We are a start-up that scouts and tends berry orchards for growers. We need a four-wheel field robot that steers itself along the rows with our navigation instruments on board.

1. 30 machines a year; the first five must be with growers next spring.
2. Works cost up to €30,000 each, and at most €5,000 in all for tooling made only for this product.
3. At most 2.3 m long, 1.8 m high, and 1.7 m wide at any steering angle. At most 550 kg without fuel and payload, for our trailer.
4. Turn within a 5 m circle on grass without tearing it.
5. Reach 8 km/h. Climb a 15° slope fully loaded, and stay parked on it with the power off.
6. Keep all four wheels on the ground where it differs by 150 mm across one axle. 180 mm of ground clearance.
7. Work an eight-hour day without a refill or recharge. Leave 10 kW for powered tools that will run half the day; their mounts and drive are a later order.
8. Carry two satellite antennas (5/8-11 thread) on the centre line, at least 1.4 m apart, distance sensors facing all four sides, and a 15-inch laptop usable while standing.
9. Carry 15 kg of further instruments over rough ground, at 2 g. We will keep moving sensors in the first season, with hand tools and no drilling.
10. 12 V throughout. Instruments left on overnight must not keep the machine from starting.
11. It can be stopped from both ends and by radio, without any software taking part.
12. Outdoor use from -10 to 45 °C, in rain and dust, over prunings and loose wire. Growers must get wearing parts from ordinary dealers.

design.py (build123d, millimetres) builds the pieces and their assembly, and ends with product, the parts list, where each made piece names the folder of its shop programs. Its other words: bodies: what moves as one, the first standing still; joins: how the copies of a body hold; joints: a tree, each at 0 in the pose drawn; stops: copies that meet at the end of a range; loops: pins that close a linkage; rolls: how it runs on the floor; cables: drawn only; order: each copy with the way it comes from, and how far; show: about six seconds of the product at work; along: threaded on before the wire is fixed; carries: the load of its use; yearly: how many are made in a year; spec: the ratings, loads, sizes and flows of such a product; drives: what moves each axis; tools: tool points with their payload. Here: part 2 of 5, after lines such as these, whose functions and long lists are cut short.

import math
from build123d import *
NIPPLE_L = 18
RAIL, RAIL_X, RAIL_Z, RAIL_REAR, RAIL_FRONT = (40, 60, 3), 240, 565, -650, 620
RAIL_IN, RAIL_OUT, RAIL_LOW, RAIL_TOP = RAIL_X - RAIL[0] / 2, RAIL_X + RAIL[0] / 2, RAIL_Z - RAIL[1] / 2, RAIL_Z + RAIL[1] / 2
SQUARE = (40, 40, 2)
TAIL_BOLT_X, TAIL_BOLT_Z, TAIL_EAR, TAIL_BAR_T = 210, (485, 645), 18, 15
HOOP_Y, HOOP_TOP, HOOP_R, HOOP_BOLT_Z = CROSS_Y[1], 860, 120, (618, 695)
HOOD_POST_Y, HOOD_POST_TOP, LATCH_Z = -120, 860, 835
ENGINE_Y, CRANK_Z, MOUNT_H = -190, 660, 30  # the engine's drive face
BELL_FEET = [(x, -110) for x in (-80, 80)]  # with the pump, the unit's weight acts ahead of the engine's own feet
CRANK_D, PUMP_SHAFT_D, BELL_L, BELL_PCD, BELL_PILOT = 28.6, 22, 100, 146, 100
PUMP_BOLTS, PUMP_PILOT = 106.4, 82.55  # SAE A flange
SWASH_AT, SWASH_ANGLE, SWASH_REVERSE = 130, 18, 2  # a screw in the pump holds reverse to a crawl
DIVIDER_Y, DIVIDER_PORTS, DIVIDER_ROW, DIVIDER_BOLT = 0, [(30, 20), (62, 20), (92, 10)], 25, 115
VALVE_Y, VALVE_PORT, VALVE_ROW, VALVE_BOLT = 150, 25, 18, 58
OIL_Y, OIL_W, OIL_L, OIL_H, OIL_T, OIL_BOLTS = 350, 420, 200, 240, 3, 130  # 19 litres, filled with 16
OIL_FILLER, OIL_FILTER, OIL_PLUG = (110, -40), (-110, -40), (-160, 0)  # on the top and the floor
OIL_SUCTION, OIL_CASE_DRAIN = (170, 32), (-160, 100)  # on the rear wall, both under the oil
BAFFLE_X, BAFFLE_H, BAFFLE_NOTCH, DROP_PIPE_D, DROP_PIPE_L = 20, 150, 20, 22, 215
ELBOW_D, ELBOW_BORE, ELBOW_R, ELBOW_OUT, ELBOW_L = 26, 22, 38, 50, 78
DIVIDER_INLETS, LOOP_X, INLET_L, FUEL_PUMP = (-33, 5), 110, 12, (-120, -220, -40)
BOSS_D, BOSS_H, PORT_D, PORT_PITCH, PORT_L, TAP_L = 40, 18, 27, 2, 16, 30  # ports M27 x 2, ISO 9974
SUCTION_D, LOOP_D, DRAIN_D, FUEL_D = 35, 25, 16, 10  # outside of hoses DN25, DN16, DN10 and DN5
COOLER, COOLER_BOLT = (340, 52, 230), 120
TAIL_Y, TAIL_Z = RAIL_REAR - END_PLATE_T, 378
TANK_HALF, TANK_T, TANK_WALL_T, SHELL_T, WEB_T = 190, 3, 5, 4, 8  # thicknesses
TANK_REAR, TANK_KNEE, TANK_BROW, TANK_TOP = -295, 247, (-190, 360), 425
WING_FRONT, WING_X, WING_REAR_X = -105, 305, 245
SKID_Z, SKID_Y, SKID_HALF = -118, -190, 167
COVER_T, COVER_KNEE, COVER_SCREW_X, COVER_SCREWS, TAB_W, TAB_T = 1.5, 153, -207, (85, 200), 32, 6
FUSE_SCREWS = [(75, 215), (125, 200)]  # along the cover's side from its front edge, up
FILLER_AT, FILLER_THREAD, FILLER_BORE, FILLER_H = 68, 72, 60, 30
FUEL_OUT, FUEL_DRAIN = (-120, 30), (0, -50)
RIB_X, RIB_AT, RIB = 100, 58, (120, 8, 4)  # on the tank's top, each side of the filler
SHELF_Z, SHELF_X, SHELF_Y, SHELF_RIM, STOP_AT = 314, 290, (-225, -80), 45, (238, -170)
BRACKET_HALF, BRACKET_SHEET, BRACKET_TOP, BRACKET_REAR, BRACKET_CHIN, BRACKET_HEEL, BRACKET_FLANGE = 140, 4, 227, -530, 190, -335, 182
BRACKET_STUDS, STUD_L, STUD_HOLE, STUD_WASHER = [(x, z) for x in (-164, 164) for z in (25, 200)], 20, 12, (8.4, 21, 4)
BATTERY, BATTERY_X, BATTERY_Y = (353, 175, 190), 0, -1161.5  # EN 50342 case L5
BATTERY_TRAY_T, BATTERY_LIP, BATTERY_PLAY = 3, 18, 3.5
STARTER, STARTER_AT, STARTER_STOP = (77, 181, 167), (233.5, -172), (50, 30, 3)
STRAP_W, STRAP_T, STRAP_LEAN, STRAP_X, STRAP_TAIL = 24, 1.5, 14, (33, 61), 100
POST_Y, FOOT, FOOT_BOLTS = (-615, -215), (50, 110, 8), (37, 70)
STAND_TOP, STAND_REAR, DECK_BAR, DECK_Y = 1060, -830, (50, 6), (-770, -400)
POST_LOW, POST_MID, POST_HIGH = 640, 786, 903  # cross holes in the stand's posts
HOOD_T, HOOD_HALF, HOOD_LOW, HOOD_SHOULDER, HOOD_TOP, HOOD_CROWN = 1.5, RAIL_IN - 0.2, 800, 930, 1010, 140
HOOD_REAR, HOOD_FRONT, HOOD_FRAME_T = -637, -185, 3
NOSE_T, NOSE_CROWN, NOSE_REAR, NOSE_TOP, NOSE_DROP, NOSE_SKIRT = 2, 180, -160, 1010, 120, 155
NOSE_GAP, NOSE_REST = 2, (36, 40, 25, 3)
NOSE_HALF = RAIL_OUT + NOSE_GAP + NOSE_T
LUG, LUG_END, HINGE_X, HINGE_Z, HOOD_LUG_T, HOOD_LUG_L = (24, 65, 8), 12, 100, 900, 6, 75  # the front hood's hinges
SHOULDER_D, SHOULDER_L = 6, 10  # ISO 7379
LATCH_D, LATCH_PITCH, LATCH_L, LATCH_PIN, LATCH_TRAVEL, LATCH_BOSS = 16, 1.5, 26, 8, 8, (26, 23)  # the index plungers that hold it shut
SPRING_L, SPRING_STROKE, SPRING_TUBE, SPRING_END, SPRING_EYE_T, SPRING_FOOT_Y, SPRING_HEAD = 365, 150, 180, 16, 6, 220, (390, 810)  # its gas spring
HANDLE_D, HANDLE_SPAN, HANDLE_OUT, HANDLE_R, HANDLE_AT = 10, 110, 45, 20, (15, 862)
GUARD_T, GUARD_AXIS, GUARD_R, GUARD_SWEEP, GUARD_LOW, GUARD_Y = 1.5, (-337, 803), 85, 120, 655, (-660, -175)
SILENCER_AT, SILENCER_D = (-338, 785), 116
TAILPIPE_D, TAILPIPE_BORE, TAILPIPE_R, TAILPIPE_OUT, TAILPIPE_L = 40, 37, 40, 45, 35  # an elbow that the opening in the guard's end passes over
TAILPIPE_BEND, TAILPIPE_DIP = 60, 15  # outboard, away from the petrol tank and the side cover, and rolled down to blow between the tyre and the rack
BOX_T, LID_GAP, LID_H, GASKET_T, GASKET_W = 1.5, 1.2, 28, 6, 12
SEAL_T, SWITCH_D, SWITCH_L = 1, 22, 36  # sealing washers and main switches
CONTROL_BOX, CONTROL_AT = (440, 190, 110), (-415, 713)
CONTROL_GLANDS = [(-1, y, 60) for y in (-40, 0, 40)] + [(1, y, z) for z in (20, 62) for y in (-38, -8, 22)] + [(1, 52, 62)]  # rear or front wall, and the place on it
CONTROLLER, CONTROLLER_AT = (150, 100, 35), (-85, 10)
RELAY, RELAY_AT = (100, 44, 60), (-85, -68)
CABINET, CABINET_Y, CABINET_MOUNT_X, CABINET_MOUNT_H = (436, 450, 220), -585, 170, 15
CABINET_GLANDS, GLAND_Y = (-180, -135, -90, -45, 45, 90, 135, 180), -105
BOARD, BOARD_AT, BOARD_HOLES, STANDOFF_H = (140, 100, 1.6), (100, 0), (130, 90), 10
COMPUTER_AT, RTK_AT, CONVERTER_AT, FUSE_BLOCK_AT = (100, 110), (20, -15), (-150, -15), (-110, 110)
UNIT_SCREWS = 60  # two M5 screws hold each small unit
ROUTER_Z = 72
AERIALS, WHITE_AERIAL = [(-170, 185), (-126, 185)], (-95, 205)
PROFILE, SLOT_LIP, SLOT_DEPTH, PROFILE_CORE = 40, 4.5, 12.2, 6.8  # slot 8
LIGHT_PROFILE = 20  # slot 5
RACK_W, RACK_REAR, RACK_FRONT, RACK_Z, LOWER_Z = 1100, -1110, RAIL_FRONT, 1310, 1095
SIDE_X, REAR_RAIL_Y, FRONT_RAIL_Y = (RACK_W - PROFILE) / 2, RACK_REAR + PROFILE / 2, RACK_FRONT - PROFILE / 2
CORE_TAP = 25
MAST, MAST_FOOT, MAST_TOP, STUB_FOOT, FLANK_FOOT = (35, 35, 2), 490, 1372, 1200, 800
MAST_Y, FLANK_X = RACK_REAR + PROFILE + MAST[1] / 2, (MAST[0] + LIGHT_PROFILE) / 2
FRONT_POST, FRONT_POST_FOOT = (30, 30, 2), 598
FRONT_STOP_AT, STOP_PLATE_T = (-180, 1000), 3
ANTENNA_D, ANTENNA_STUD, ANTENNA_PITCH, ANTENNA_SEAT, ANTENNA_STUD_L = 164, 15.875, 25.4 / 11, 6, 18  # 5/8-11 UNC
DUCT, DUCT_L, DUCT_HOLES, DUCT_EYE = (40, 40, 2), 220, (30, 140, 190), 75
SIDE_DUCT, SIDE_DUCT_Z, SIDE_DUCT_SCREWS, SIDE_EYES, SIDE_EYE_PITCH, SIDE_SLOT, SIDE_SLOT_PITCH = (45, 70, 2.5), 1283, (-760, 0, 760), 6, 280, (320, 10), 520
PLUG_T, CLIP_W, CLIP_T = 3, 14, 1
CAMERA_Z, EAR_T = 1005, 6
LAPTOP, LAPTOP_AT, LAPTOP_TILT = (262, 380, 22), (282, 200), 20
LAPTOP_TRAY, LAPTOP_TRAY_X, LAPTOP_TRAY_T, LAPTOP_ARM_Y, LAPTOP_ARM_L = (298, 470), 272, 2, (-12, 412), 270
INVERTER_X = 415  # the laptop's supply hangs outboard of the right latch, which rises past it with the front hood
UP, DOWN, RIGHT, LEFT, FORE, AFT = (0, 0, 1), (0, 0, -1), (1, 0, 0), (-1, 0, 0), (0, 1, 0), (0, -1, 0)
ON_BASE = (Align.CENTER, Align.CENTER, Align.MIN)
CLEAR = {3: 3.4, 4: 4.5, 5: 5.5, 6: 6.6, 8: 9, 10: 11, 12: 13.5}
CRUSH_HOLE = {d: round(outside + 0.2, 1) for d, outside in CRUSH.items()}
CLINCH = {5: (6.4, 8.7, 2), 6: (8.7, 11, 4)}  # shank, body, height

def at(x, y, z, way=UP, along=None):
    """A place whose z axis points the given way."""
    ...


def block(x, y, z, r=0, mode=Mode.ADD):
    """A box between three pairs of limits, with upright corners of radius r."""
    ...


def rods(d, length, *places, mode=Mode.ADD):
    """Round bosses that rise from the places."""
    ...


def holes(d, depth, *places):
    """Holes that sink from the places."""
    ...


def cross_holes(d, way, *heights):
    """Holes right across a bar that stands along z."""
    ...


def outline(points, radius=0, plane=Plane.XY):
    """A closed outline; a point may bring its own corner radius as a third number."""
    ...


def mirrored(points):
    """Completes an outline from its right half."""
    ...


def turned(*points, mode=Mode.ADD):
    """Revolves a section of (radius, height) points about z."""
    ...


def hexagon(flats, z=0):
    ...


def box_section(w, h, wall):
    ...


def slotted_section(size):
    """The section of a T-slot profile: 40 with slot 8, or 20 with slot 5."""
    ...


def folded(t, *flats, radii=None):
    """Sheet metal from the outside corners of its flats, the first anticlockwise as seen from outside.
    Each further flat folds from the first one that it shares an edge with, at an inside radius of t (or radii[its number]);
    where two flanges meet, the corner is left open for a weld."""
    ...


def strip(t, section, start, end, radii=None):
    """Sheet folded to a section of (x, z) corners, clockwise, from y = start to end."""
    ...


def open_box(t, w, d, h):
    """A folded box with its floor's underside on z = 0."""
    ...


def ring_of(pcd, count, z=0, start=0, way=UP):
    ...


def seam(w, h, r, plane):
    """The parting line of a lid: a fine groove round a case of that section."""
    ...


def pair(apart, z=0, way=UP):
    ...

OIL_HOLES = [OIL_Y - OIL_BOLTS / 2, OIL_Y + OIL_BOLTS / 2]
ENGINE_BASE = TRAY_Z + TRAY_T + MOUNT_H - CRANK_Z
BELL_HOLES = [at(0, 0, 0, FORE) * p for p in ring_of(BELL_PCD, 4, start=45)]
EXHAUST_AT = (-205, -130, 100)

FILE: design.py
def make_silencer():
    """It comes with its tailpipe welded in, so that the mouth cannot turn toward the tank."""
    x, z, rear = SILENCER_AT[0], SILENCER_AT[1] - CRANK_Z, GUARD_Y[0] + 30 - ENGINE_Y
    knee, jet = Vector(x, rear - TAILPIPE_OUT, z), Vector(AFT).rotate(Axis.Z, -TAILPIPE_BEND).rotate(Axis.Y, -TAILPIPE_DIP)
    with BuildPart() as silencer:
        rods(SILENCER_D, 420, at(x, rear, z, FORE))
        fillet(silencer.edges().filter_by(GeomType.CIRCLE), 12)
        rods(36, 110, at(*EXHAUST_AT, LEFT))
        with BuildLine() as tailpipe:
            FilletPolyline((x, rear, z), knee, knee + jet * TAILPIPE_L, radius=TAILPIPE_R)
        with BuildSketch(Plane(at(x, rear, z, AFT))):
            Circle(TAILPIPE_D / 2)
            Circle(TAILPIPE_BORE / 2, mode=Mode.SUBTRACT)
        sweep(path=tailpipe.line)
    return silencer.part


def keyed_shaft(d, start, end, key_at, key_l):
    rods(d, end - start, at(0, start, 0, FORE))
    block((-3, 3), (key_at, key_at + key_l), (0, d / 2 + 3))


def make_crankshaft():
    with BuildPart() as shaft:
        keyed_shaft(CRANK_D, -195, 48, 18, 28)
        rods(41, 10, at(0, -40, 0, FORE))
    return shaft.part


def make_coupling():
    with BuildPart() as coupling:
        rods(56, 76, at(0, 14, 0, FORE))
        rods(66, 20, at(0, 42, 0, FORE))
        for d, start, end in ((CRANK_D, 14, 48), (PUMP_SHAFT_D, 56, 90)):
            holes(d, end - start, at(0, end, 0, FORE))
            block((-3, 3), (start, end), (0, d / 2 + 3.2), mode=Mode.SUBTRACT)
    return coupling.part


def make_bell_housing():
    with BuildPart() as bell:
        revolve(outline([(BELL_PILOT / 2, 0), (86, 0), (86, 10), (58, 10), (56, BELL_L - 16), (65, BELL_L - 16), (65, BELL_L), (PUMP_PILOT / 2 + 0.03, BELL_L), (PUMP_PILOT / 2 + 0.03, BELL_L - 18), (BELL_PILOT / 2, BELL_L - 22)]), Axis.Y)
        foot, half = BELL_FEET[1][1] - ENGINE_Y, BELL_FEET[1][0] + 20
        block((-half, half), (foot - 20, foot + 20), (ENGINE_BASE, ENGINE_BASE + 28), 8)
        extrude(outline(mirrored([(half - 8, ENGINE_BASE + 28), (30, ENGINE_BASE + 50), (24, -52)]), plane=Plane.XZ.offset(-foot)), amount=8, both=True)
        holes(8, 25, *(at(x, y - ENGINE_Y, ENGINE_BASE, DOWN) for x, y in BELL_FEET))
        holes(CLEAR[10], 10, *(p * Pos(0, 0, 10) for p in BELL_HOLES))
        holes(10, 16, *(at(0, BELL_L, 0, FORE) * p for p in pair(PUMP_BOLTS)))
    return bell.part


PUMP_LINES, PUMP_SUCTION, GEAR_PUMP_AT, CASE_DRAIN = (105, 155), (-125, 130, -30), (215, 12), 70  # from the pump's flange
LINES_UP, LINES_TOP, SUCTION_L, SWASH_SOCKET = 25, 65, 30, (30, 177, 85)
BRAKE_LINES = [(72, -10, 51), (100, -30, 26)]  # charge pressure to the brake valve, and its drain into the case: along and up on the pump, up on the divider


def make_pump():
    """Swash-plate pump with its servo, and charge and steering gear pumps on one suction port; origin on its flange."""
    with BuildPart() as pump:
        extrude(outline([(78, 0, 14), (0, 58, 45), (-78, 0, 14), (0, -58, 45)], plane=Plane.XZ), amount=-12)
        rods(PUMP_PILOT, 6, at(0, 0, 0, AFT))
        rods(78, 60, at(0, 0, 0, FORE))
        block((-62, 62), (55, 185), (-62, 62), 14)
        block((-45, 45), (85, 165), (62, 105), 5)  # servo
        rods(36, 150, at(-75, 125, 84, RIGHT))  # its two solenoids
        rods(10, 16, at(-20, 165, 85, FORE))  # the screw that limits its stroke in reverse
        block((-42, 42), (185, 250), (-48, 48), 10)
        rods(12, 12, at(*SWASH_SOCKET, AFT))  # the angle encoder's socket
        extrude(Pos(30, CASE_DRAIN, 0) * hexagon(17, 62), amount=12)  # towing bypass
        for y in PUMP_LINES:  # elbows for the loop
            block((-LOOP_X - 15, -62), (y - 15, y + 15), (LINES_UP - 15, LINES_UP + 15), 4)
            rods(LOOP_D, LINES_TOP - LINES_UP, at(-LOOP_X, y, LINES_UP))
        x, y, z = PUMP_SUCTION
        block((x - 18, -62), (y - 16, y + 16), (z - 18, z + 18), 4)
        rods(ELBOW_D, SUCTION_L, at(*PUMP_SUCTION, FORE))
        rods(22, NIPPLE_L, at(-42, *GEAR_PUMP_AT, LEFT))
        rods(DRAIN_D, NIPPLE_L, at(0, CASE_DRAIN, 62))
        rods(10, NIPPLE_L, *(at(-62, y, z, LEFT) for y, z, _ in BRAKE_LINES))
        holes(CLEAR[10], 12, *(at(0, 12, 0, FORE) * p for p in pair(PUMP_BOLTS)))
        holes(PUMP_SHAFT_D + 0.1, 106, at(0, -6, 0, AFT))
        holes(34, 10.2, at(0, 30.1, 0, FORE))
        holes(16.1, 30, at(62, SWASH_AT, 15, RIGHT))
        holes(24, 5.2, at(45.1, SWASH_AT, 15, RIGHT))
    return pump.part


def make_pump_shaft():
    with BuildPart() as shaft:
        keyed_shaft(PUMP_SHAFT_D, 56 - BELL_L, 95, 58 - BELL_L, 28)
        rods(33, 10, at(0, 20, 0, FORE))
    return shaft.part


def make_swash_trunnion():
    """The swash plate's trunnion and its neutral pointer; axis along z, from the pump's side."""
    with BuildPart() as trunnion:
        rods(16, 40, at(0, 0, -29))
        rods(23, 5, at(0, 0, -22))
        extrude(outline([(-13, -13, 10), (13, -13, 10), (5, 42, 4), (-5, 42, 4)], plane=Plane.XY.offset(3)), amount=6)
    return trunnion.part


DIVIDER_H, VALVE_H, DIVIDER_COILS, COIL_Z = 72, 76, (-22, 22), 46


def make_flow_divider():
    with BuildPart() as divider:
        block((-DIVIDER_BOLT - 12, DIVIDER_BOLT + 12), (-50, 50), (0, DIVIDER_H), 4)
        for x, d in DIVIDER_PORTS:
            rods(d, NIPPLE_L, *(at(a * x, b * DIVIDER_ROW, 0, DOWN) for a in (-1, 1) for b in (-1, 1)))
        rods(LOOP_D, NIPPLE_L, *(at(LOOP_X, y, DIVIDER_H) for y in DIVIDER_INLETS))
        rods(10, INLET_L, *(at(-DIVIDER_BOLT - 12, ENGINE_Y + BELL_L + y - DIVIDER_Y, z, LEFT) for y, _, z in BRAKE_LINES))
        rods(32, 50, *(at(DIVIDER_BOLT + 12, y, COIL_Z, RIGHT) for y in DIVIDER_COILS))  # the coils of brake release and differential lock
        holes(8, 16, *pair(2 * DIVIDER_BOLT, 0, DOWN))
    return divider.part


def make_steering_valve():
    with BuildPart() as valve:
        block((-VALVE_BOLT - 12, VALVE_BOLT + 12), (-45, 45), (0, VALVE_H), 4)
        rods(36, 250, *(at(-125, y, 48, RIGHT) for y in (-22, 22)))  # four solenoids
        rods(14, NIPPLE_L, *(at(a * VALVE_PORT, b * VALVE_ROW, 0, DOWN) for a in (-1, 1) for b in (-1, 1)))
        rods(16, NIPPLE_L, *(at(x, 45, 25, FORE) for x in (-40, 40)))
        holes(8, 16, *pair(2 * VALVE_BOLT, 0, DOWN))
    return valve.part


def make_rubber_mount(d, h, thread, stud):
    with BuildPart() as mount:
        rods(d, h, at(0, 0, 0))
        rods(thread, h + 2 * stud, at(0, 0, -stud))
    return mount.part


OIL_PORTS = [at(*OIL_FILLER, OIL_H), at(OIL_CASE_DRAIN[0], -OIL_L / 2, OIL_CASE_DRAIN[1], AFT), at(*OIL_FILTER, OIL_H)]
OIL_ELBOW = at(OIL_SUCTION[0], -OIL_L / 2, OIL_SUCTION[1], AFT)


def make_oil_tank_base():
    with BuildPart() as base:
        block((-RAIL_OUT, RAIL_OUT), (-OIL_L / 2 - 6, OIL_L / 2 + 6), (0, OIL_T), 8)
        holes(CLEAR[8], OIL_T, *(at(x, y - OIL_Y, OIL_T) for x in (-RAIL_X, RAIL_X) for y in OIL_HOLES))
        holes(PORT_D + 1, OIL_T, at(*OIL_PLUG, OIL_T))
    return base.part


def make_oil_tank_shell():
    """The rear wall and the top."""
    x, y = OIL_W / 2 - OIL_T, OIL_L / 2
    corners = [(-y, 0), (-y, OIL_H), (y, OIL_H)]
    with BuildPart() as shell:
        add(folded(OIL_T, *([(-x, *a), (x, *a), (x, *b), (-x, *b)] for a, b in zip(corners, corners[1:]))))
        holes(PORT_D + 1, OIL_T, *OIL_PORTS)
        holes(ELBOW_BORE, OIL_T, OIL_ELBOW)
    return shell.part


def make_oil_tank_front():
    with BuildPart() as front:
        block((OIL_T - OIL_W / 2, OIL_W / 2 - OIL_T), (0, OIL_H - OIL_T), (0, OIL_T))
    return front.part


def make_oil_tank_end():
    with BuildPart() as end:
        extrude(outline(mirrored([(OIL_L / 2, 0), (OIL_L / 2, OIL_H, 2 * OIL_T)])), amount=OIL_T)
    return end.part


def make_oil_baffle():
    """Parts the two returns from the suction side; the notches let both sides drain."""
    half = OIL_L / 2 - OIL_T
    with BuildPart() as baffle:
        extrude(outline(mirrored([(half - BAFFLE_NOTCH, 0), (half, BAFFLE_NOTCH), (half, BAFFLE_H)])), amount=OIL_T)
    return baffle.part


def make_suction_elbow():
    with BuildPart() as elbow:
        with BuildLine(Plane.XZ) as path:
            FilletPolyline((0, 0), (0, ELBOW_OUT), (-ELBOW_L, ELBOW_OUT), radius=ELBOW_R)
        with BuildSketch():
            Circle(ELBOW_D / 2)
            Circle(ELBOW_BORE / 2, mode=Mode.SUBTRACT)
        sweep(path=path.line)
    return elbow.part


def make_tank_boss():
    with BuildPart() as boss:
        turned((PORT_D / 2, 0), (BOSS_D / 2, 0), (BOSS_D / 2, BOSS_H - 1), (BOSS_D / 2 - 1, BOSS_H), (PORT_D / 2, BOSS_H))
    return boss.part


def screwed_fitting():
    """The stud end of a port fitting; its elastic seal lies in the hexagon's face"""
    rods(PORT_D, PORT_L, at(0, 0, -PORT_L))
    extrude(hexagon(32), amount=9)


def make_oil_breather():
    with BuildPart() as breather:
        screwed_fitting()
        turned((0, 9), (26, 9), (26, 36, 6), (0, 36))
    return breather.part


def make_return_filter():
    with BuildPart() as head:
        screwed_fitting()
        turned((0, 9), (38, 9), (38, 62, 8), (0, 62))
        rods(16, 56, at(0, 0, 24, FORE))
        rods(DROP_PIPE_D, DROP_PIPE_L, at(0, 0, 0, DOWN))  # ends under the oil
        holes(DROP_PIPE_D - 3, DROP_PIPE_L, at(0, 0, 0))
    return head.part


def make_tank_tap(hose):
    with BuildPart() as tap:
        screwed_fitting()
        rods(hose, TAP_L, at(0, 0, 0))
        holes(0.7 * hose, TAP_L + PORT_L, at(0, 0, TAP_L))
    return tap.part


def make_drain_plug():
    """Its elastic seal lies in the collar's face"""
    with BuildPart() as plug:
        turned((0, 4), (16, 4), (16, 0), (PORT_D / 2, 0), (PORT_D / 2, -PORT_L), (0, -PORT_L))
        extrude(hexagon(12, 4), amount=-11, mode=Mode.SUBTRACT)
    return plug.part


def make_oil_cooler():
    w, d, h = COOLER
    with BuildPart() as cooler:
        block((-w / 2, w / 2), (-d / 2, d / 2 - 8), (0, h), 4)
        with Locations(*((0, d / 2 - 8, z) for z in range(30, h - 20, 12))):
            Box(w - 50, 8, 4, mode=Mode.SUBTRACT)
        rods(200, 40, at(0, -d / 2, h / 2, AFT))  # fan
        holes(184, 12, at(0, -d / 2 - 40, h / 2, AFT))
        rods(80, 30, at(0, -d / 2 - 28, h / 2, AFT))
        rods(16, NIPPLE_L, at(140, -d / 2, 200, AFT), at(-140, -d / 2, 200, AFT))
        holes(8, 16, *pair(2 * COOLER_BOLT, 0, DOWN))
    return cooler.part


# ======================================================================== tail

TANK_SIDE = [(TANK_REAR, 0), (TANK_REAR, TANK_KNEE), TANK_BROW, (-TANK_WALL_T, TANK_TOP)]
ROOF = Vector(0, TANK_BROW[0] + TANK_WALL_T, TANK_BROW[1] - TANK_TOP).normalized()  # down the tank's top
FILLER = at(*(Vector(0, *TANK_SIDE[-1]) + ROOF * FILLER_AT), tuple(ROOF.cross(Vector(RIGHT))))
COVER_SLOPE = Vector(0, TANK_BROW[0] - TANK_REAR, TANK_BROW[1] - COVER_KNEE).normalized()  # up the cover's slanted face
COVER_FACE = at(COVER_SCREW_X, TANK_REAR, COVER_KNEE, tuple(Vector(RIGHT).cross(COVER_SLOPE)))
WING = Vector(WING_X - WING_REAR_X, TANK_REAR - WING_FRONT, 0).normalized()  # along the left wing's edge, rearward
COVER_SIDE = at(-WING_X, WING_FRONT, 0, tuple(WING.cross(Vector(UP))), tuple(WING))
MAST_AT = MAST_Y - TAIL_Y


def wing_x(y):
    return WING_X + (WING_REAR_X - WING_X) * (y - WING_FRONT) / (TANK_REAR - WING_FRONT)


def make_tank_wall():
    low, high = (z - TAIL_Z for z in TAIL_BOLT_Z)
    edge, ear = TANK_HALF + 5, TAIL_BOLT_X + TAIL_EAR
    with BuildPart() as wall:
        extrude(outline(mirrored([(edge, 0), (edge, low - 45), (ear, low - TAIL_EAR, 8), (ear, high + TAIL_EAR, 8), (edge, high + 45), (edge, TANK_TOP + 3, 4)])), amount=TANK_WALL_T)
        holes(CLEAR[10], TANK_WALL_T, *(at(x, y, TANK_WALL_T) for x in (-TAIL_BOLT_X, TAIL_BOLT_X) for y in (low, high)))
        holes(PORT_D + 1, TANK_WALL_T, at(*FUEL_OUT, TANK_WALL_T))
    return wall.part


def make_tail_bar():
    """Backs an ear of the tank's wall: it spreads the two screws' pull along the tank's side, and gives them their stretch."""
    half = (TAIL_BOLT_Z[1] - TAIL_BOLT_Z[0]) / 2
    inner, end = TANK_HALF - TAIL_BOLT_X, half + TAIL_EAR - 4
    with BuildPart() as bar:
        extrude(outline([(inner, -end - 20), (TAIL_EAR - 3, -end, 8), (TAIL_EAR - 3, end, 8), (inner, end + 20)]), amount=TAIL_BAR_T)
        holes(CLEAR[10], TAIL_BAR_T, *(at(0, s * half, TAIL_BAR_T) for s in (-1, 1)))
    return bar.part


def make_tank_floor():
    """The tank's bottom, with a wing each side for the cover and the starter battery."""
    x, y = STARTER_AT
    with BuildPart() as floor:
        extrude(outline(mirrored([(TANK_HALF + 5, 0), (TANK_HALF + 5, WING_FRONT + 30, 5), (WING_X - 40, WING_FRONT + 30, 10), (WING_X, WING_FRONT), (WING_REAR_X, TANK_REAR)])), amount=-TANK_T)
        for s in (-1, 1):  # strap slots
            edge = x + s * (STARTER[0] / 2 + STRAP_T + 0.3)
            block((edge, edge - s * TANK_T), (y + 13.7, y + 14.3 + STRAP_W), (-TANK_T, 0), mode=Mode.SUBTRACT)
        holes(PORT_D + 1, TANK_T, at(*FUEL_DRAIN, 0))
    return floor.part


def make_starter_stop():
    """One stands before the starter battery and one behind it."""
    w, h, t = STARTER_STOP
    with BuildPart() as stop:
        extrude(outline(mirrored([(w / 2, 0), (w / 2, h, 6)])), amount=t)
    return stop.part


def make_tank_side():
    with BuildPart() as side:
        extrude(outline([(-TANK_WALL_T, 0), TANK_SIDE[0], (*TANK_SIDE[1], 2 * SHELL_T), (*TANK_SIDE[2], 2 * SHELL_T), TANK_SIDE[3]]), amount=TANK_T)
    return side.part


def make_tank_shell():
    x, end = TANK_HALF - TANK_T, Vector(0, *TANK_SIDE[-1]) + ROOF * (SHELL_T * ROOF.Z / ROOF.Y + 0.05)
    corners = [*TANK_SIDE[:-1], (end.Y, end.Z)]
    with BuildPart() as shell:
        add(folded(SHELL_T, *([(-x, *a), (x, *a), (x, *b), (-x, *b)] for a, b in zip(corners, corners[1:]))))
        holes(FILLER_BORE + 6.4, SHELL_T, FILLER)
    return shell.part


def make_tank_rib():
    length, h, t = RIB
    with BuildPart() as rib:
        extrude(outline([(0, 0), (length, 0), (length, 2), (length - 20, h, 20), (20, h, 20), (0, 2)]), amount=t)
    return rib.part


def make_filler_neck():
    bore, thread = FILLER_BORE / 2, FILLER_THREAD / 2
    with BuildPart() as neck:
        turned((bore, -TANK_T), (bore + 3, -TANK_T), (bore + 3, 0), (thread + 4, 0), (thread + 4, 4), (thread - 2, 4), (thread - 2, 14), (thread, 14), (thread, FILLER_H - 1.5), (thread - 1.5, FILLER_H), (bore, FILLER_H))
    return neck.part


def make_filler_cap():
    with BuildPart() as cap:
        turned((0, 10), (50, 10, 3), (50, -20), (FILLER_THREAD / 2, -20), (FILLER_THREAD / 2, 0), (0, 0))
        holes(8, 16, *ring_of(104, 16, 10))  # grip
    return cap.part


def make_skid_pan():
    top = -TANK_T - 2.1
    front = SKID_HALF + (WING_X - WING_REAR_X) * (WING_FRONT - SKID_Y) / (WING_FRONT - TANK_REAR)
    keel = lambda s: [(s * front, WING_FRONT, SKID_Z), (s * SKID_HALF, SKID_Y, SKID_Z)]
    rim = lambda s: [(s * WING_REAR_X, TANK_REAR, top), (s * WING_X, WING_FRONT, top)]
    with BuildPart() as pan:
        add(folded(TANK_T, keel(1) + keel(-1)[::-1], [keel(1)[1], keel(-1)[1], rim(-1)[0], rim(1)[0]], keel(1) + rim(1), keel(-1) + rim(-1)))
    return pan.part


def make_side_cover():
    brow = TANK_BROW[1] + (WING_FRONT - TANK_BROW[0]) * ROOF.Z / ROOF.Y
    corners = [(TANK_REAR, 0.5), (TANK_REAR, COVER_KNEE), TANK_BROW, (WING_FRONT, brow)]
    outer, inner = (lambda p: (-wing_x(p[0]), *p)), (lambda p: (-TANK_HALF - 0.5, *p))
    with BuildPart() as cover:
        add(folded(COVER_T, [outer(p) for p in ((WING_FRONT, 0.5), *corners)], *([outer(a), outer(b), inner(b), inner(a)] for a, b in zip(corners, corners[1:]))))
        holes(CLEAR[5], COVER_T, *(COVER_FACE * Pos(0, d) for d in COVER_SCREWS), *(COVER_SIDE * Pos(*p) for p in FUSE_SCREWS))
    return cover.part


def make_cover_tab():
    edge = -TANK_HALF - COVER_SCREW_X
    with BuildPart() as tab:
        extrude(outline([(edge, COVER_SCREWS[0] - 15), (edge, COVER_SCREWS[1] + 15), (edge - TAB_W, COVER_SCREWS[1] + 15, 5), (edge - TAB_W, COVER_SCREWS[0] - 15, 5)]), amount=-TAB_T)
        holes(5, TAB_T, *(at(0, d, 0) for d in COVER_SCREWS))
    return tab.part


def make_stop_shelf():
    (rear, front), z = SHELF_Y, SHELF_Z
    with BuildPart() as shelf:
        add(folded(TANK_T, [(TANK_HALF, rear, z), (TANK_HALF, front, z), (SHELF_X, front, z), (SHELF_X, rear, z)],
                   [(SHELF_X, front, z), (SHELF_X, rear, z), (SHELF_X, rear, z + SHELF_RIM), (SHELF_X, front, z + SHELF_RIM)],
                   [(SHELF_X, rear, z), (TANK_HALF, rear, z), (TANK_HALF, rear, z + SHELF_RIM), (SHELF_X, rear, z + SHELF_RIM)]))
        holes(CLEAR[5], TANK_T, *(Pos(*STOP_AT, z + TANK_T) * p for p in pair(40)))
    return shelf.part


def make_tail_bracket():
    face, top = TANK_REAR - BRACKET_SHEET, BRACKET_TOP
    cheek = lambda s: [(s * BRACKET_HALF, y, z) for y, z in ((face, top), (BRACKET_REAR, top), (BRACKET_REAR, BRACKET_CHIN), (BRACKET_HEEL, 0), (face, 0))]
    flange = lambda s: [(s * x, face, z) for x, z in ((BRACKET_HALF, top), (BRACKET_HALF, 0), (BRACKET_FLANGE, 0), (BRACKET_FLANGE, top))]
    with BuildPart() as bracket:
        add(folded(BRACKET_SHEET, cheek(-1)[:2] + cheek(1)[1::-1], cheek(-1), cheek(1), flange(-1), flange(1)))
        holes(STUD_HOLE, BRACKET_SHEET, *(at(x, face, z, AFT) for x, z in BRACKET_STUDS))
        half = MAST[0] / 2 + 0.2
        block((-half, half), (MAST_AT - half, MAST_AT + MAST[1] / 2), (top - BRACKET_SHEET, top), 2 * MAST[2], Mode.SUBTRACT)
        block((10, STRAP_X[1] + STRAP_W), (MAST_AT - half - 5, MAST_AT - half + 4), (top - BRACKET_SHEET, top), 2, Mode.SUBTRACT)  # strap slot
    return bracket.part


def make_bracket_face():
    x = BRACKET_HALF - BRACKET_SHEET
    corners = [(BRACKET_HEEL - 2, 2), (BRACKET_REAR, BRACKET_CHIN), (BRACKET_REAR, BRACKET_TOP - 2 * BRACKET_SHEET)]  # the straps pass over its top edge
    with BuildPart() as face:
        add(folded(TANK_T, *([(-x, *a), (x, *a), (x, *b), (-x, *b)] for a, b in zip(corners, corners[1:]))))
    return face.part


WEB_H = BRACKET_TOP + TAIL_Z - MAST_FOOT - 20


def make_bracket_web():
    """Holds the foot of the mast."""
    with BuildPart() as web:
        extrude(outline(mirrored([(BRACKET_HALF - BRACKET_SHEET, 0), (BRACKET_HALF - BRACKET_SHEET, WEB_H, 2 * BRACKET_SHEET)])), amount=WEB_T)
    return web.part


def make_battery_tray():
    """Its lips hold the battery's ledge at both sides and behind; the mast stands before it."""
    x, front = BATTERY[0] / 2 + BATTERY_PLAY + BATTERY_TRAY_T, BATTERY[1] / 2
    rear = -front - BATTERY_PLAY - BATTERY_TRAY_T
    floor = [(-x, front), (x, front), (x, rear), (-x, rear)]
    with BuildPart() as tray:
        add(folded(BATTERY_TRAY_T, [(*p, 0) for p in floor], *([(*a, 0), (*b, 0), (*b, BATTERY_LIP), (*a, BATTERY_LIP)] for a, b in zip(floor[1:], [*floor[2:], floor[0]]))))
    return tray.part


def make_battery():
    w, d, h = BATTERY
    with BuildPart() as case:
        block((-w / 2, w / 2), (-d / 2, d / 2), (0, 19), 3)  # hold-down ledge B13
        block((3 - w / 2, w / 2 - 3), (5 - d / 2, d / 2 - 5), (19, h - 34), 5)
        for s in (-1, 1):  # sunk panels between the corner posts
            block((16 - w / 2, w / 2 - 16), (s * (d / 2 - 7), s * d / 2), (38, h - 48), mode=Mode.SUBTRACT)
            block((s * (w / 2 - 5), s * w / 2), (22 - d / 2, d / 2 - 22), (38, h - 48), mode=Mode.SUBTRACT)
    return case.part


BATTERY_POLES = [(s * (BATTERY[0] / 2 - 28), BATTERY[1] / 2 - 30) for s in (-1, 1)]


def make_battery_lid():
    w, d, h = BATTERY
    with BuildPart() as lid:
        block((-w / 2, w / 2), (-d / 2, d / 2), (h - 34, h), 5)
        for x, y in BATTERY_POLES:
            block((x - 32, x + 32), (y - 34, y + 34), (h - 22, h), mode=Mode.SUBTRACT)
            rods(18, 20, at(x, y, h - 22))
        block((-80, 80), (-58, -36), (h - 10, h), 4, Mode.SUBTRACT)  # the carrying handle's recess
        seam(w, d, 5, Plane.XY.offset(h - 16))
    return lid.part


def make_pole_clamp(pole, depth, w, h):
    """A battery terminal under its insulating cap."""
    with BuildPart() as clamp:
        block((-w / 2, w / 2), (-w / 2, w / 2), (0, h), 4)
        holes(pole, depth, at(0, 0, 0, DOWN))
    return clamp.part


def strap_loop(corners, plane):
    with BuildSketch(plane) as loop:
        add(offset(outline(corners), STRAP_T, mode=Mode.PRIVATE))
        add(outline(corners), mode=Mode.SUBTRACT)
    return loop.sketch


def make_battery_strap():
    """Round the battery, its tray and the bracket's top; origin under the battery's middle."""
    _, d, h = BATTERY
    lip, under = -d / 2 - BATTERY_PLAY - BATTERY_TRAY_T, -BATTERY_TRAY_T - BRACKET_SHEET
    with BuildPart() as strap:
        extrude(strap_loop([(d / 2, under), (d / 2, h), (-d / 2, h), (lip, BATTERY_LIP - BATTERY_TRAY_T), (lip, -BATTERY_TRAY_T), (TAIL_Y + BRACKET_REAR - BATTERY_Y, under)], Plane.YZ), amount=80, both=True)
        block((-80, 80), (lip - STRAP_T, lip), (-STRAP_TAIL, 10))  # the loose end
        with Locations(Rot(0, -STRAP_LEAN, 0)):
            Box(STRAP_W, 2 * d, 4 * h, mode=Mode.INTERSECT)
    return strap.part


def make_starter_battery():
    w, d, h = STARTER
    with BuildPart() as battery:
        block((-w / 2, w / 2), (-d / 2, d / 2), (0, h), 3)
        for s in (-1, 1):
            block((0, w / 2), (s * (d / 2 - 26), s * d / 2), (h - 14, h), mode=Mode.SUBTRACT)
            rods(14, 12, at(w / 4, s * (d / 2 - 13), h - 14))
    return battery.part


def make_starter_strap():
    w, _, h = STARTER
    with BuildPart() as strap:
        extrude(strap_loop(mirrored([(w / 2, -TANK_T), (w / 2, h)]), Plane.XZ), amount=STRAP_W / 2, both=True)
    return strap.part


def make_stop_station():
    with BuildPart() as station:
        block((-34, 34), (-34, 34), (0, 53), 5)
        fillet(station.edges().group_by(Axis.Z)[-1], 2)
        rods(29.5, 11, at(0, 0, 53))
        rods(18, 18, at(0, 34, 16, FORE))
        holes(5, 10, *pair(40, 0, DOWN))
    return station.part


def make_stop_button():
    with BuildPart() as button:
        turned((0, 64), (9, 64), (9, 73), (20, 73, 1.5), (20, 92, 8), (0, 92))
    return button.part


def make_stop_plate():
    """Carries the front stop button beside the left post; origin behind the button."""
    with BuildPart() as plate:
        block((-RAIL_X - 5 - FRONT_STOP_AT[0], 36), (-36, 36), (0, STOP_PLATE_T), 5)
        holes(CLEAR[5], STOP_PLATE_T, *pair(40, STOP_PLATE_T))
    return plate.part


# ======================================================================== stand, hoods, guard and boxes

def make_stand_post():
    foot = RAIL_TOP + FOOT[2]
    with BuildPart() as post:
        extrude(box_section(*SQUARE), amount=STAND_TOP - SQUARE[1] - foot)
        cross_holes(CRUSH_HOLE[6], RIGHT, *(z - foot for z in (POST_LOW, POST_MID, POST_HIGH)))
    return post.part


def make_stand_foot():
    w, length, t = FOOT
    with BuildPart() as foot:
        block((-w / 2, w / 2), (-w / 2, length - w / 2), (0, t), 5)
        holes(CLEAR[8], t, *(at(0, y, t) for y in (0, *FOOT_BOLTS)))  # the first drains the post
    return foot.part


STAND_FRONT = POST_Y[1] + SQUARE[1] / 2 + 6


def make_stand_rail():
    with BuildPart() as rail:
        extrude(box_section(*SQUARE), amount=STAND_FRONT - STAND_REAR)
    return rail.part


def make_deck_bar():
    with BuildPart() as bar:
        block((-RAIL_X - 10, RAIL_X + 10), (-DECK_BAR[0] / 2, DECK_BAR[0] / 2), (0, DECK_BAR[1]), 4)
        holes(CLEAR[6], DECK_BAR[1], *pair(2 * CABINET_MOUNT_X, DECK_BAR[1]))
    return bar.part


HOOD_SECTION = mirrored([(HOOD_CROWN, HOOD_TOP), (HOOD_HALF, HOOD_SHOULDER), (HOOD_HALF, HOOD_LOW)][::-1])[::-1]
HOOD_ORIGIN = Pos(0, 0, HOOD_LOW)


def make_engine_hood():
    with BuildPart() as hood:
        add(strip(HOOD_T, [(x, z - HOOD_LOW) for x, z in HOOD_SECTION], HOOD_REAR, HOOD_FRONT))
        for y, d in zip(POST_Y, (CLEAR[6], CLINCH[6][0])):
            holes(d, HOOD_T, *(at(s * HOOD_HALF, y, POST_HIGH - HOOD_LOW, (s, 0, 0)) for s in (-1, 1)))
    return hood.part


def make_hood_tab():
    """Takes a rear hood bolt, so that the hood slides off forward and leaves its frame behind"""
    rear = HOOD_REAR - POST_Y[0]
    with BuildPart() as tab:
        extrude(outline([(rear, -17), (15, -17, 5), (15, 17, 5), (rear, 17)]), amount=-TAB_T)
        holes(6, TAB_T, at(0, 0, 0))
    return tab.part


def make_hood_frame():
    """The hood's open back, through which the engine draws its air."""
    shoulder, top = HOOD_SHOULDER - HOOD_LOW, HOOD_TOP - HOOD_LOW
    with BuildPart() as frame:
        extrude(outline(mirrored([(160, 25), (172, 0), (HOOD_HALF, 0), (HOOD_HALF, shoulder), (HOOD_CROWN, top)]), 3), amount=HOOD_FRAME_T)
        extrude(outline(mirrored([(152, 58), (88, top - 24)]), 8), amount=HOOD_FRAME_T, mode=Mode.SUBTRACT)
        for s in (-1, 1):
            extrude(outline([(s * 198, 22), (s * 198, shoulder - 8), (s * 134, top - 24), (s * 114, top - 24)], 4), amount=HOOD_FRAME_T, mode=Mode.SUBTRACT)
    return frame.part


NOSE_SLOPE = math.atan2(NOSE_DROP, RAIL_FRONT - 2 - NOSE_REAR)
NOSE = Pos(0, NOSE_REAR, NOSE_TOP) * Rot(-math.degrees(NOSE_SLOPE), 0, 0)

LATCHES = [at(s * NOSE_HALF, HOOD_POST_Y, LATCH_Z, (s, 0, 0)) for s in (-1, 1)]
HINGE_Y, SPRING_X = HOOP_Y + SQUARE[1] / 2 + LUG[0] / 2, NOSE_T - NOSE_HALF + LUG[2] + SHOULDER_L / 2
SPRING_FROM, SPRING_TO = Vector(SPRING_X, SPRING_FOOT_Y, RAIL_TOP + LUG[1] - LUG_END), Vector(SPRING_X, *SPRING_HEAD)


def make_front_hood():
    """Its crown lies on z = 0; the ends are cut so that they stand upright when it falls toward the front hoop."""
    shoulder, length = NOSE_CROWN - NOSE_HALF, NOSE_DROP / math.sin(NOSE_SLOPE)
    section = mirrored([(NOSE_HALF, shoulder - NOSE_SKIRT), (NOSE_HALF, shoulder), (NOSE_CROWN, 0)])[::-1]
    corner = lambda p, y: (p[0], y - p[1] * math.sin(NOSE_SLOPE), p[1] * math.cos(NOSE_SLOPE))
    with BuildPart() as hood:
        add(folded(NOSE_T, *([corner(a, 0), corner(b, 0), corner(b, length), corner(a, length)] for a, b in zip(section, section[1:]))))
        holes(LATCH_D + 1, NOSE_T, *(NOSE.inverse() * p for p in LATCHES))
        holes(CLEAR[6], NOSE_T, NOSE.inverse() * at(-NOSE_HALF, *SPRING_HEAD, LEFT))
    return hood.part


def make_tapped_lug():
    """Takes a shoulder screw: two on the hoop for the hinges, one on the rail and one in the hood for the gas spring."""
    w, length, t = LUG
    with BuildPart() as lug:
        extrude(outline(mirrored([(w / 2, LUG_END - length), (w / 2, LUG_END, 9)])), amount=-t)
        holes(5, t, at(0, 0, 0))
    return lug.part


def make_hood_lug():
    """Stands on the hood's crown and reaches past its nose; origin on the hinge, x forward."""
    crown = lambda x: NOSE_TOP - HINGE_Z - (HINGE_Y + x - NOSE_REAR) * math.tan(NOSE_SLOPE)
    nose = RAIL_FRONT - 2 - HINGE_Y
    with BuildPart() as lug:
        extrude(outline([(-HOOD_LUG_L, crown(-HOOD_LUG_L)), (nose, crown(nose)), (10, -9, 8), (10, 10, 8), (-HOOD_LUG_L, crown(-HOOD_LUG_L) + 6)]), amount=HOOD_LUG_T)
        holes(SHOULDER_D + 0.2, HOOD_LUG_T, at(0, 0, HOOD_LUG_T))
    return lug.part


def make_hood_rest():
    """Lies on a post's plug when the hood is shut, so that the latch finds its hole."""
    w, d, h, t = NOSE_REST
    with BuildPart() as rest:
        add(strip(t, [(w, 0), (0, 0), (0, h)], -d / 2, d / 2))
    return rest.part


def spring_eye(way):
    """A flat eye on the origin, its neck along x."""
    rods(12, SPRING_EYE_T, at(0, 0, -SPRING_EYE_T / 2))
    block((0, way * SPRING_END), (-4.8, 4.8), (-SPRING_EYE_T / 2, SPRING_EYE_T / 2))
    holes(SHOULDER_D + 0.1, SPRING_EYE_T, at(0, 0, SPRING_EYE_T / 2))


SPRING_ROD_L = SPRING_L - SPRING_STROKE - 2 * SPRING_END - 8


def make_gas_spring_tube():
    with BuildPart() as tube:
        spring_eye(-1)
        rods(15, SPRING_TUBE, at(-SPRING_END, 0, 0, LEFT))
        holes(6.2, SPRING_TUBE - 6, at(-SPRING_END - SPRING_TUBE, 0, 0, LEFT))
        holes(13, SPRING_STROKE + 6, at(SPRING_END + SPRING_ROD_L - 4 - SPRING_L, 0, 0, LEFT))
    return tube.part


def make_gas_spring_rod():
    with BuildPart() as rod:
        spring_eye(1)
        rods(6, SPRING_ROD_L, at(SPRING_END, 0, 0, RIGHT))
        rods(12.8, 4, at(SPRING_END + SPRING_ROD_L, 0, 0, LEFT))  # piston
    return rod.part


def make_latch_boss():
    d, h = LATCH_BOSS
    with BuildPart() as boss:
        turned((LATCH_D / 2, 0), (d / 2, 0), (d / 2, h - 1), (d / 2 - 1, h), (LATCH_D / 2, h))
    return boss.part


def make_latch_body():
    with BuildPart() as body:
        extrude(hexagon(19), amount=8)
        shank(LATCH_D, LATCH_L)
        holes(LATCH_PIN + 0.06, LATCH_L + 8, at(0, 0, 8))
    return body.part


def make_latch_plunger():
    r, tip = LATCH_PIN / 2, -LATCH_L - LATCH_TRAVEL
    with BuildPart() as plunger:
        turned((0, tip), (r - 0.6, tip), (r, tip + 0.6), (r, 8.3), (9.5, 8.3), (9.5, 18, 6), (15.5, 25, 3), (15.5, 33, 3), (6, 37, 10), (0, 37))
    return plunger.part


def make_hood_handle():
    half = HANDLE_SPAN / 2
    with BuildPart() as handle:
        with BuildLine(Plane.XZ) as path:
            FilletPolyline((-half, 0), (-half, HANDLE_OUT), (half, HANDLE_OUT), (half, 0), radius=HANDLE_R)
        with BuildSketch():
            with Locations((-half, 0)):
                Circle(HANDLE_D / 2)
        sweep(path=path.line)
    return handle.part


def guard_section(inset=0):
    """Corners of the guard about the axis of its roll, from its foot on the posts round to its top."""
    r, half, back, low = GUARD_R - inset, math.radians(GUARD_SWEEP / 2), -RAIL_OUT - GUARD_T - GUARD_AXIS[0], GUARD_LOW - GUARD_AXIS[1] + inset
    nose = -r * math.tan(half)
    return [(back, low), (nose + (r - low) / math.tan(math.pi - 2 * half), low), (nose, r), (back, r)]


GUARD_SLOT, GUARD_ROWS, GUARD_SLOT_PITCH = (78, 7), 11, 90


def make_silencer_guard():
    corners, length = guard_section(), GUARD_Y[1] - GUARD_Y[0]
    back = corners[0][0]
    with BuildPart() as guard:
        add(strip(GUARD_T, [(back, POST_LOW - 14 - GUARD_AXIS[1]), *corners, (back, POST_HIGH + 14 - GUARD_AXIS[1])], 0, length, radii={3: GUARD_R - GUARD_T}))
        holes(CLEAR[6], GUARD_T, *(at(back, y - GUARD_Y[0], z - GUARD_AXIS[1], LEFT) for y in POST_Y for z in (POST_LOW, POST_HIGH)))
        rows = [Rot(0, -5 - 11 * k, 0) for k in range(GUARD_ROWS)] + [Pos(x, 0) for x in (10, 26, 42)]
        with BuildSketch(*(Plane(row * Pos(0, length / 2, GUARD_R - 4)) for row in rows)):
            with GridLocations(0, GUARD_SLOT_PITCH, 1, 5):
                SlotOverall(*GUARD_SLOT, rotation=90)
        extrude(amount=6, mode=Mode.SUBTRACT)
    return guard.part


def make_guard_end():
    corners, outlet = guard_section(GUARD_T), Vector(SILENCER_AT[0] - GUARD_AXIS[0], SILENCER_AT[1] - GUARD_AXIS[1])
    plate = outline([corners[0], (*corners[1], GUARD_T), (*corners[2], GUARD_R - GUARD_T), corners[3]])
    rim = plate.faces()[0].outer_wire()
    grid = [Vector(14 * (i + j % 2 / 2), 12.1 * j) for i in range(-7, 3) for j in range(-12, 7)]
    with BuildPart() as end:
        extrude(plate, amount=GUARD_T)
        holes(88, GUARD_T, at(outlet.X, outlet.Y, GUARD_T))
        holes(9, GUARD_T, *(at(p.X, p.Y, GUARD_T) for p in grid if p.X < 24 and (p - outlet).length > 52 and plate.faces()[0].is_inside(p) and rim.distance_to(p) > 8))
    return end.part


def lid_screws(size, out=0):
    """Four places on a box's two side walls, looking outward."""
    w, d, h = size
    return [at(s * (w / 2 + out), y * d / 4, h - 13, (s, 0, 0)) for s in (-1, 1) for y in (-1, 1)]


def lid_height(size):
    """The lid's top over the box's floor, with the gasket squeezed by a third."""
    return size[2] + GASKET_T * 2 / 3 + BOX_T


def box_lid(size):
    """The lid lies upside down: z = 0 is its outer face."""
    w, d, h = size
    add(open_box(BOX_T, w + 2 * (BOX_T + LID_GAP), d + 2 * (BOX_T + LID_GAP), LID_H))
    holes(CLEAR[5], BOX_T, *(Pos(0, 0, lid_height(size)) * Rot(180, 0, 0) * p for p in lid_screws(size, BOX_T + LID_GAP)))


def gasket_ring(size):
    """It fills the lid, so that the box's edge meets it wherever the lid sits within its play."""
    w, d = (side + 2 * LID_GAP for side in size[:2])
    block((-w / 2, w / 2), (-d / 2, d / 2), (0, GASKET_T), 3)
    block((GASKET_W - w / 2, w / 2 - GASKET_W), (GASKET_W - d / 2, d / 2 - GASKET_W), (0, GASKET_T), 3, Mode.SUBTRACT)


CABINET_UNITS = {"Computer": COMPUTER_AT, "RTK receiver": RTK_AT, "Converter": CONVERTER_AT, "Fuse block": FUSE_BLOCK_AT}
BOARD_POSTS = [(a * BOARD_HOLES[0] / 2, b * BOARD_HOLES[1] / 2) for a in (-1, 1) for b in (-1, 1)]
ROUTER_FACE = at(0, -CABINET[1] / 2, ROUTER_Z, AFT)
CABINET_SWITCH = at(-150, CABINET[1] / 2, 110, FORE)


def make_cabinet():
    with BuildPart() as cabinet:
        add(open_box(BOX_T, *CABINET))
        holes(CLINCH[5][0], BOX_T, *lid_screws(CABINET))
        holes(CLEAR[6], BOX_T, *(at(x, y - CABINET_Y, BOX_T) for x in (-CABINET_MOUNT_X, CABINET_MOUNT_X) for y in DECK_Y))
        holes(16.2, BOX_T, *(at(x, GLAND_Y, BOX_T) for x in CABINET_GLANDS))
        holes(CLEAR[5], BOX_T, *(Pos(*unit) * p for unit in CABINET_UNITS.values() for p in pair(UNIT_SCREWS, BOX_T)), *(ROUTER_FACE * p for p in pair(UNIT_SCREWS)))
        holes(12, BOX_T, ROUTER_FACE)  # the router's socket
        holes(SWITCH_D + 0.3, BOX_T, CABINET_SWITCH)
    return cabinet.part


def make_cabinet_lid():
    with BuildPart() as lid:
        box_lid(CABINET)
        holes(8.2, BOX_T, *(at(x, -y, BOX_T) for x, y in (*AERIALS, WHITE_AERIAL)))
    return lid.part


def make_cabinet_gasket():
    with BuildPart() as gasket:
        gasket_ring(CABINET)
    return gasket.part


# The control box lies on its side: its x runs forward, its y up, its z to the right.
CONTROL_BOLTS = [(y - CONTROL_AT[0], z - CONTROL_AT[1]) for y in POST_Y for z in (POST_LOW, POST_MID)]
CONTROL_ENTRIES = [at(s * CONTROL_BOX[0] / 2, y, z, (s, 0, 0)) for s, y, z in CONTROL_GLANDS]
RECEIVER_FACE = at(-60, CONTROL_BOX[1] / 2, 48, FORE)
CONTROL_SWITCH = at(-174, CONTROL_BOX[1] / 2, 28, FORE)


def make_control_box():
    with BuildPart() as box:
        add(open_box(BOX_T, *CONTROL_BOX))
        holes(CLINCH[5][0], BOX_T, *lid_screws(CONTROL_BOX))
        holes(CLEAR[6], BOX_T, *(at(x, y, BOX_T) for x, y in CONTROL_BOLTS))
        holes(CLEAR[5], BOX_T, *(Pos(*unit) * p for unit in (CONTROLLER_AT, RELAY_AT) for p in pair(UNIT_SCREWS, BOX_T)), *(RECEIVER_FACE * p for p in pair(UNIT_SCREWS)))
        holes(4.2, BOX_T, *(at(BOARD_AT[0] + x, BOARD_AT[1] + y, BOX_T) for x, y in BOARD_POSTS))
        holes(12, BOX_T, RECEIVER_FACE)  # the receiver's socket
        holes(SWITCH_D + 0.3, BOX_T, CONTROL_SWITCH)
        holes(16.2, BOX_T, *CONTROL_ENTRIES)
    return box.part


def make_control_lid():
    with BuildPart() as lid:
        box_lid(CONTROL_BOX)
    return lid.part


def make_control_gasket():
    with BuildPart() as gasket:
        gasket_ring(CONTROL_BOX)
    return gasket.part


def make_valve_board():
    w, d, t = BOARD
    with BuildPart() as board:
        block((-w / 2, w / 2), (-d / 2, d / 2), (0, t))
        holes(3.2, t, *(at(x, y, t) for x, y in BOARD_POSTS))
    return board.part


def unit_case(w, d, h, r=6):
    """The case of a bought unit, with two M5 holes in its underside."""
    block((-w / 2, w / 2), (-d / 2, d / 2), (0, h), r)
    holes(5, 10, *pair(UNIT_SCREWS, 0, DOWN))


def make_unit(w, d, h, fins=0):
    with BuildPart() as unit:
        unit_case(w, d, h)
        if fins:
            with Locations(*(((k - (fins - 1) / 2) * (w - 20) / fins, 0, h) for k in range(fins))):
                Box(5, d, 16, mode=Mode.SUBTRACT)
    return unit.part


def make_radio_receiver():
    with BuildPart() as receiver:
        unit_case(110, 60, 32)
        rods(9, 70, at(42, 0, 32))
        rods(11.6, 8, at(0, 0, 0, DOWN))  # sealed socket through the wall
    return receiver.part


def make_main_switch():
    with BuildPart() as switch:
        turned((0, 4), (15, 4, 1.5), (15, 0), (SWITCH_D / 2, 0), (SWITCH_D / 2, -SWITCH_L), (0, -SWITCH_L))
        block((-13, 13), (-3, 3), (4, 16), 2)
    return switch.part


def make_router():
    with BuildPart() as router:
        unit_case(242, 92, 20, 4)
        block((-123, 123), (34, 48), (0, 34), 2)  # rain lip
        rods(12, 32, at(-86, -34, 12, AFT))
        rods(11.6, 8, at(0, 0, 0, DOWN))  # sealed socket through the wall
    return router.part


def make_router_display():
    with BuildPart() as display:
        block((-62, -10), (-32, 22), (20, 23), 3)
    return display.part


def make_fuse_box():
    (a, b), (c, d) = FUSE_SCREWS
    with BuildPart() as box:
        block((a - 25, c + 15), (d - 60, b + 25), (-32, 0), 5)
        holes(5, 10, *(at(x, y, 0) for x, y in FUSE_SCREWS))
    return box.part


def make_aerial(length):
    with BuildPart() as aerial:
        turned((0, -10), (4, -10), (4, 0), (11, 0), (11, 6), (6, 14), (4.5, length, 2), (0, length))
    return aerial.part


# ======================================================================== rack

def make_cross_rail():
    with BuildPart() as rail:
        extrude(slotted_section(PROFILE), amount=RACK_W)
        cross_holes(CLEAR[8], RIGHT, PROFILE / 2, RACK_W - PROFILE / 2)
    return rail.part


SIDE_RAIL_L = RACK_FRONT - RACK_REAR - 2 * PROFILE


def make_side_rail():
    with BuildPart() as rail:
        extrude(slotted_section(PROFILE), amount=SIDE_RAIL_L)
        holes(8, CORE_TAP, at(0, 0, SIDE_RAIL_L), at(0, 0, 0, DOWN))
    return rail.part


def make_lower_rail():
    with BuildPart() as rail:
        extrude(slotted_section(PROFILE), amount=RACK_W)
        holes(8, CORE_TAP, at(0, 0, 0, DOWN))
    return rail.part


def make_mast_flank():
    with BuildPart() as flank:
        extrude(slotted_section(LIGHT_PROFILE), amount=MAST_TOP - FLANK_FOOT)
        cross_holes(CLEAR[5], FORE, LOWER_Z - FLANK_FOOT, RACK_Z - FLANK_FOOT)
    return flank.part


ARM_START = RACK_W / 2 - LAPTOP_ARM_L
ARM_HOLES = (INVERTER_X - UNIT_SCREWS / 2, INVERTER_X + UNIT_SCREWS / 2, SIDE_X)


def make_tray_arm():
    with BuildPart() as arm:
        extrude(slotted_section(LIGHT_PROFILE), amount=LAPTOP_ARM_L)
        cross_holes(CLEAR[5], FORE, *(x - ARM_START for x in ARM_HOLES))
    return arm.part


def make_laptop_tray():
    w, d = LAPTOP_TRAY
    with BuildPart() as tray:
        add(strip(LAPTOP_TRAY_T, [(w, 16), (w, 0), (0, 0), (0, 16)], -d / 2, d / 2))
        holes(CLEAR[5], LAPTOP_TRAY_T, *(at(x - LAPTOP_TRAY_X, y - LAPTOP_AT[1], LAPTOP_TRAY_T) for x in ARM_HOLES for y in LAPTOP_ARM_Y))
    return tray.part


def make_laptop():
    w, d, h = LAPTOP
    with BuildPart() as base:
        block((0, w), (-d / 2, d / 2), (0, h), 8)
        block((30, 145), (-165, 165), (h - 1.5, h), 3, Mode.SUBTRACT)  # keyboard
        block((165, 240), (-55, 55), (h - 0.6, h), 3, Mode.SUBTRACT)  # touch pad
        with Locations(Pos(87.5, 0, h - 1.5)):
            with GridLocations(19, 19, 6, 17):
                Box(16, 16, 1.2, align=ON_BASE)
    return base.part


def make_laptop_screen():
    w, d, h = LAPTOP
    with BuildPart() as screen:
        with Locations(Pos(8, 0, h + 4) * Rot(0, -LAPTOP_TILT, 0)):
            Box(8, d, w + 6, align=ON_BASE)
            with Locations((4, 0, 22)):
                Box(2, d - 24, w - 30, align=ON_BASE, mode=Mode.SUBTRACT)
        rods(12, d - 60, at(8, 30 - d / 2, h + 6, FORE))
    return screen.part


CAMERA_SCREWS = (CAMERA_Z - UNIT_SCREWS / 2, CAMERA_Z + UNIT_SCREWS / 2)


def make_rear_mast():
    with BuildPart() as mast:
        extrude(box_section(*MAST), amount=MAST_TOP - MAST_FOOT)
        cross_holes(CRUSH_HOLE[8], FORE, LOWER_Z - MAST_FOOT, RACK_Z - MAST_FOOT)
        cross_holes(CRUSH_HOLE[5], FORE, *(z - MAST_FOOT for z in CAMERA_SCREWS))
    return mast.part


def make_front_mast():
    with BuildPart() as mast:
        extrude(box_section(*MAST), amount=MAST_TOP - STUB_FOOT)
        cross_holes(CRUSH_HOLE[8], FORE, RACK_Z - STUB_FOOT)
    return mast.part


def make_front_post():
    with BuildPart() as post:
        extrude(box_section(*FRONT_POST), amount=MAST_TOP - FRONT_POST_FOOT)
        cross_holes(CRUSH_HOLE[8], FORE, *(z - FRONT_POST_FOOT for z in (*HOOP_BOLT_Z, RACK_Z)))
    return post.part


def make_antenna_mount():
    r, seat = ANTENNA_STUD / 2, ANTENNA_SEAT
    with BuildPart() as mount:
        turned((0, -8), (14, -8), (15, -7), (15, 0), (25, 0), (25, seat), (r - 1.8, seat), (r - 1.8, seat + 5), (r, seat + 5), (r, seat + ANTENNA_STUD_L - 1.5), (r - 1.5, seat + ANTENNA_STUD_L), (0, seat + ANTENNA_STUD_L))
    return mount.part


def make_antenna_base():
    with BuildPart() as base:
        turned((0, 0), (24, 0), (30, 6), (58, 28), (0, 28))
        rods(11, 26, at(34, 0, 12, RIGHT))  # TNC socket
        holes(ANTENNA_STUD, ANTENNA_STUD_L + 3, at(0, 0, 0, DOWN))
    return base.part


def make_antenna_dome():
    r = ANTENNA_D / 2
    with BuildPart() as dome:
        with BuildSketch(Plane.XZ):
            with BuildLine():
                Polyline((0, 74), (0, 28), (r - 5, 28))
                Spline((r - 5, 28), (r, 35), (r - 14, 56), (r / 2, 69), (0, 74), tangents=((1, 0.3), (-1, 0)))
            make_face()
        revolve(axis=Axis.Z)
    return dome.part


def make_sensor_duct():
    with BuildPart() as duct:
        extrude(box_section(*DUCT), amount=DUCT_L)
        cross_holes(CRUSH_HOLE[5], FORE, *DUCT_HOLES)
        holes(10, DUCT[2], at(DUCT[0] / 2, 0, DUCT_EYE, RIGHT))
    return duct.part


def make_duct_clip():
    """Brass band round a duct; origin under the screw head."""
    half, high = DUCT[0] / 2 + CLIP_T + 0.1, DUCT[1] - 1
    with BuildPart() as clip:
        add(strip(CLIP_T, [(-half, -high), (-half, 0), (half, 0), (half, -high)], -CLIP_W / 2, CLIP_W / 2, radii={1: 2 * DUCT[2], 2: 2 * DUCT[2]}))
        holes(CLEAR[5], CLIP_T, at(0, 0, 0))
        holes(4, CLIP_T, *(at(s * half, 0, z, (s, 0, 0)) for s in (-1, 1) for z in (-15, -30)))
    return clip.part


def make_range_sensor():
    with BuildPart() as sensor:
        block((-16, 16), (-11, 11), (-16, 0), 2)
        holes(8, 1, at(0, 0, 0))
    return sensor.part


SIDE_EYE_AT = [(k - (SIDE_EYES - 1) / 2) * SIDE_EYE_PITCH for k in range(SIDE_EYES)]
SIDE_EYE_Z = -10
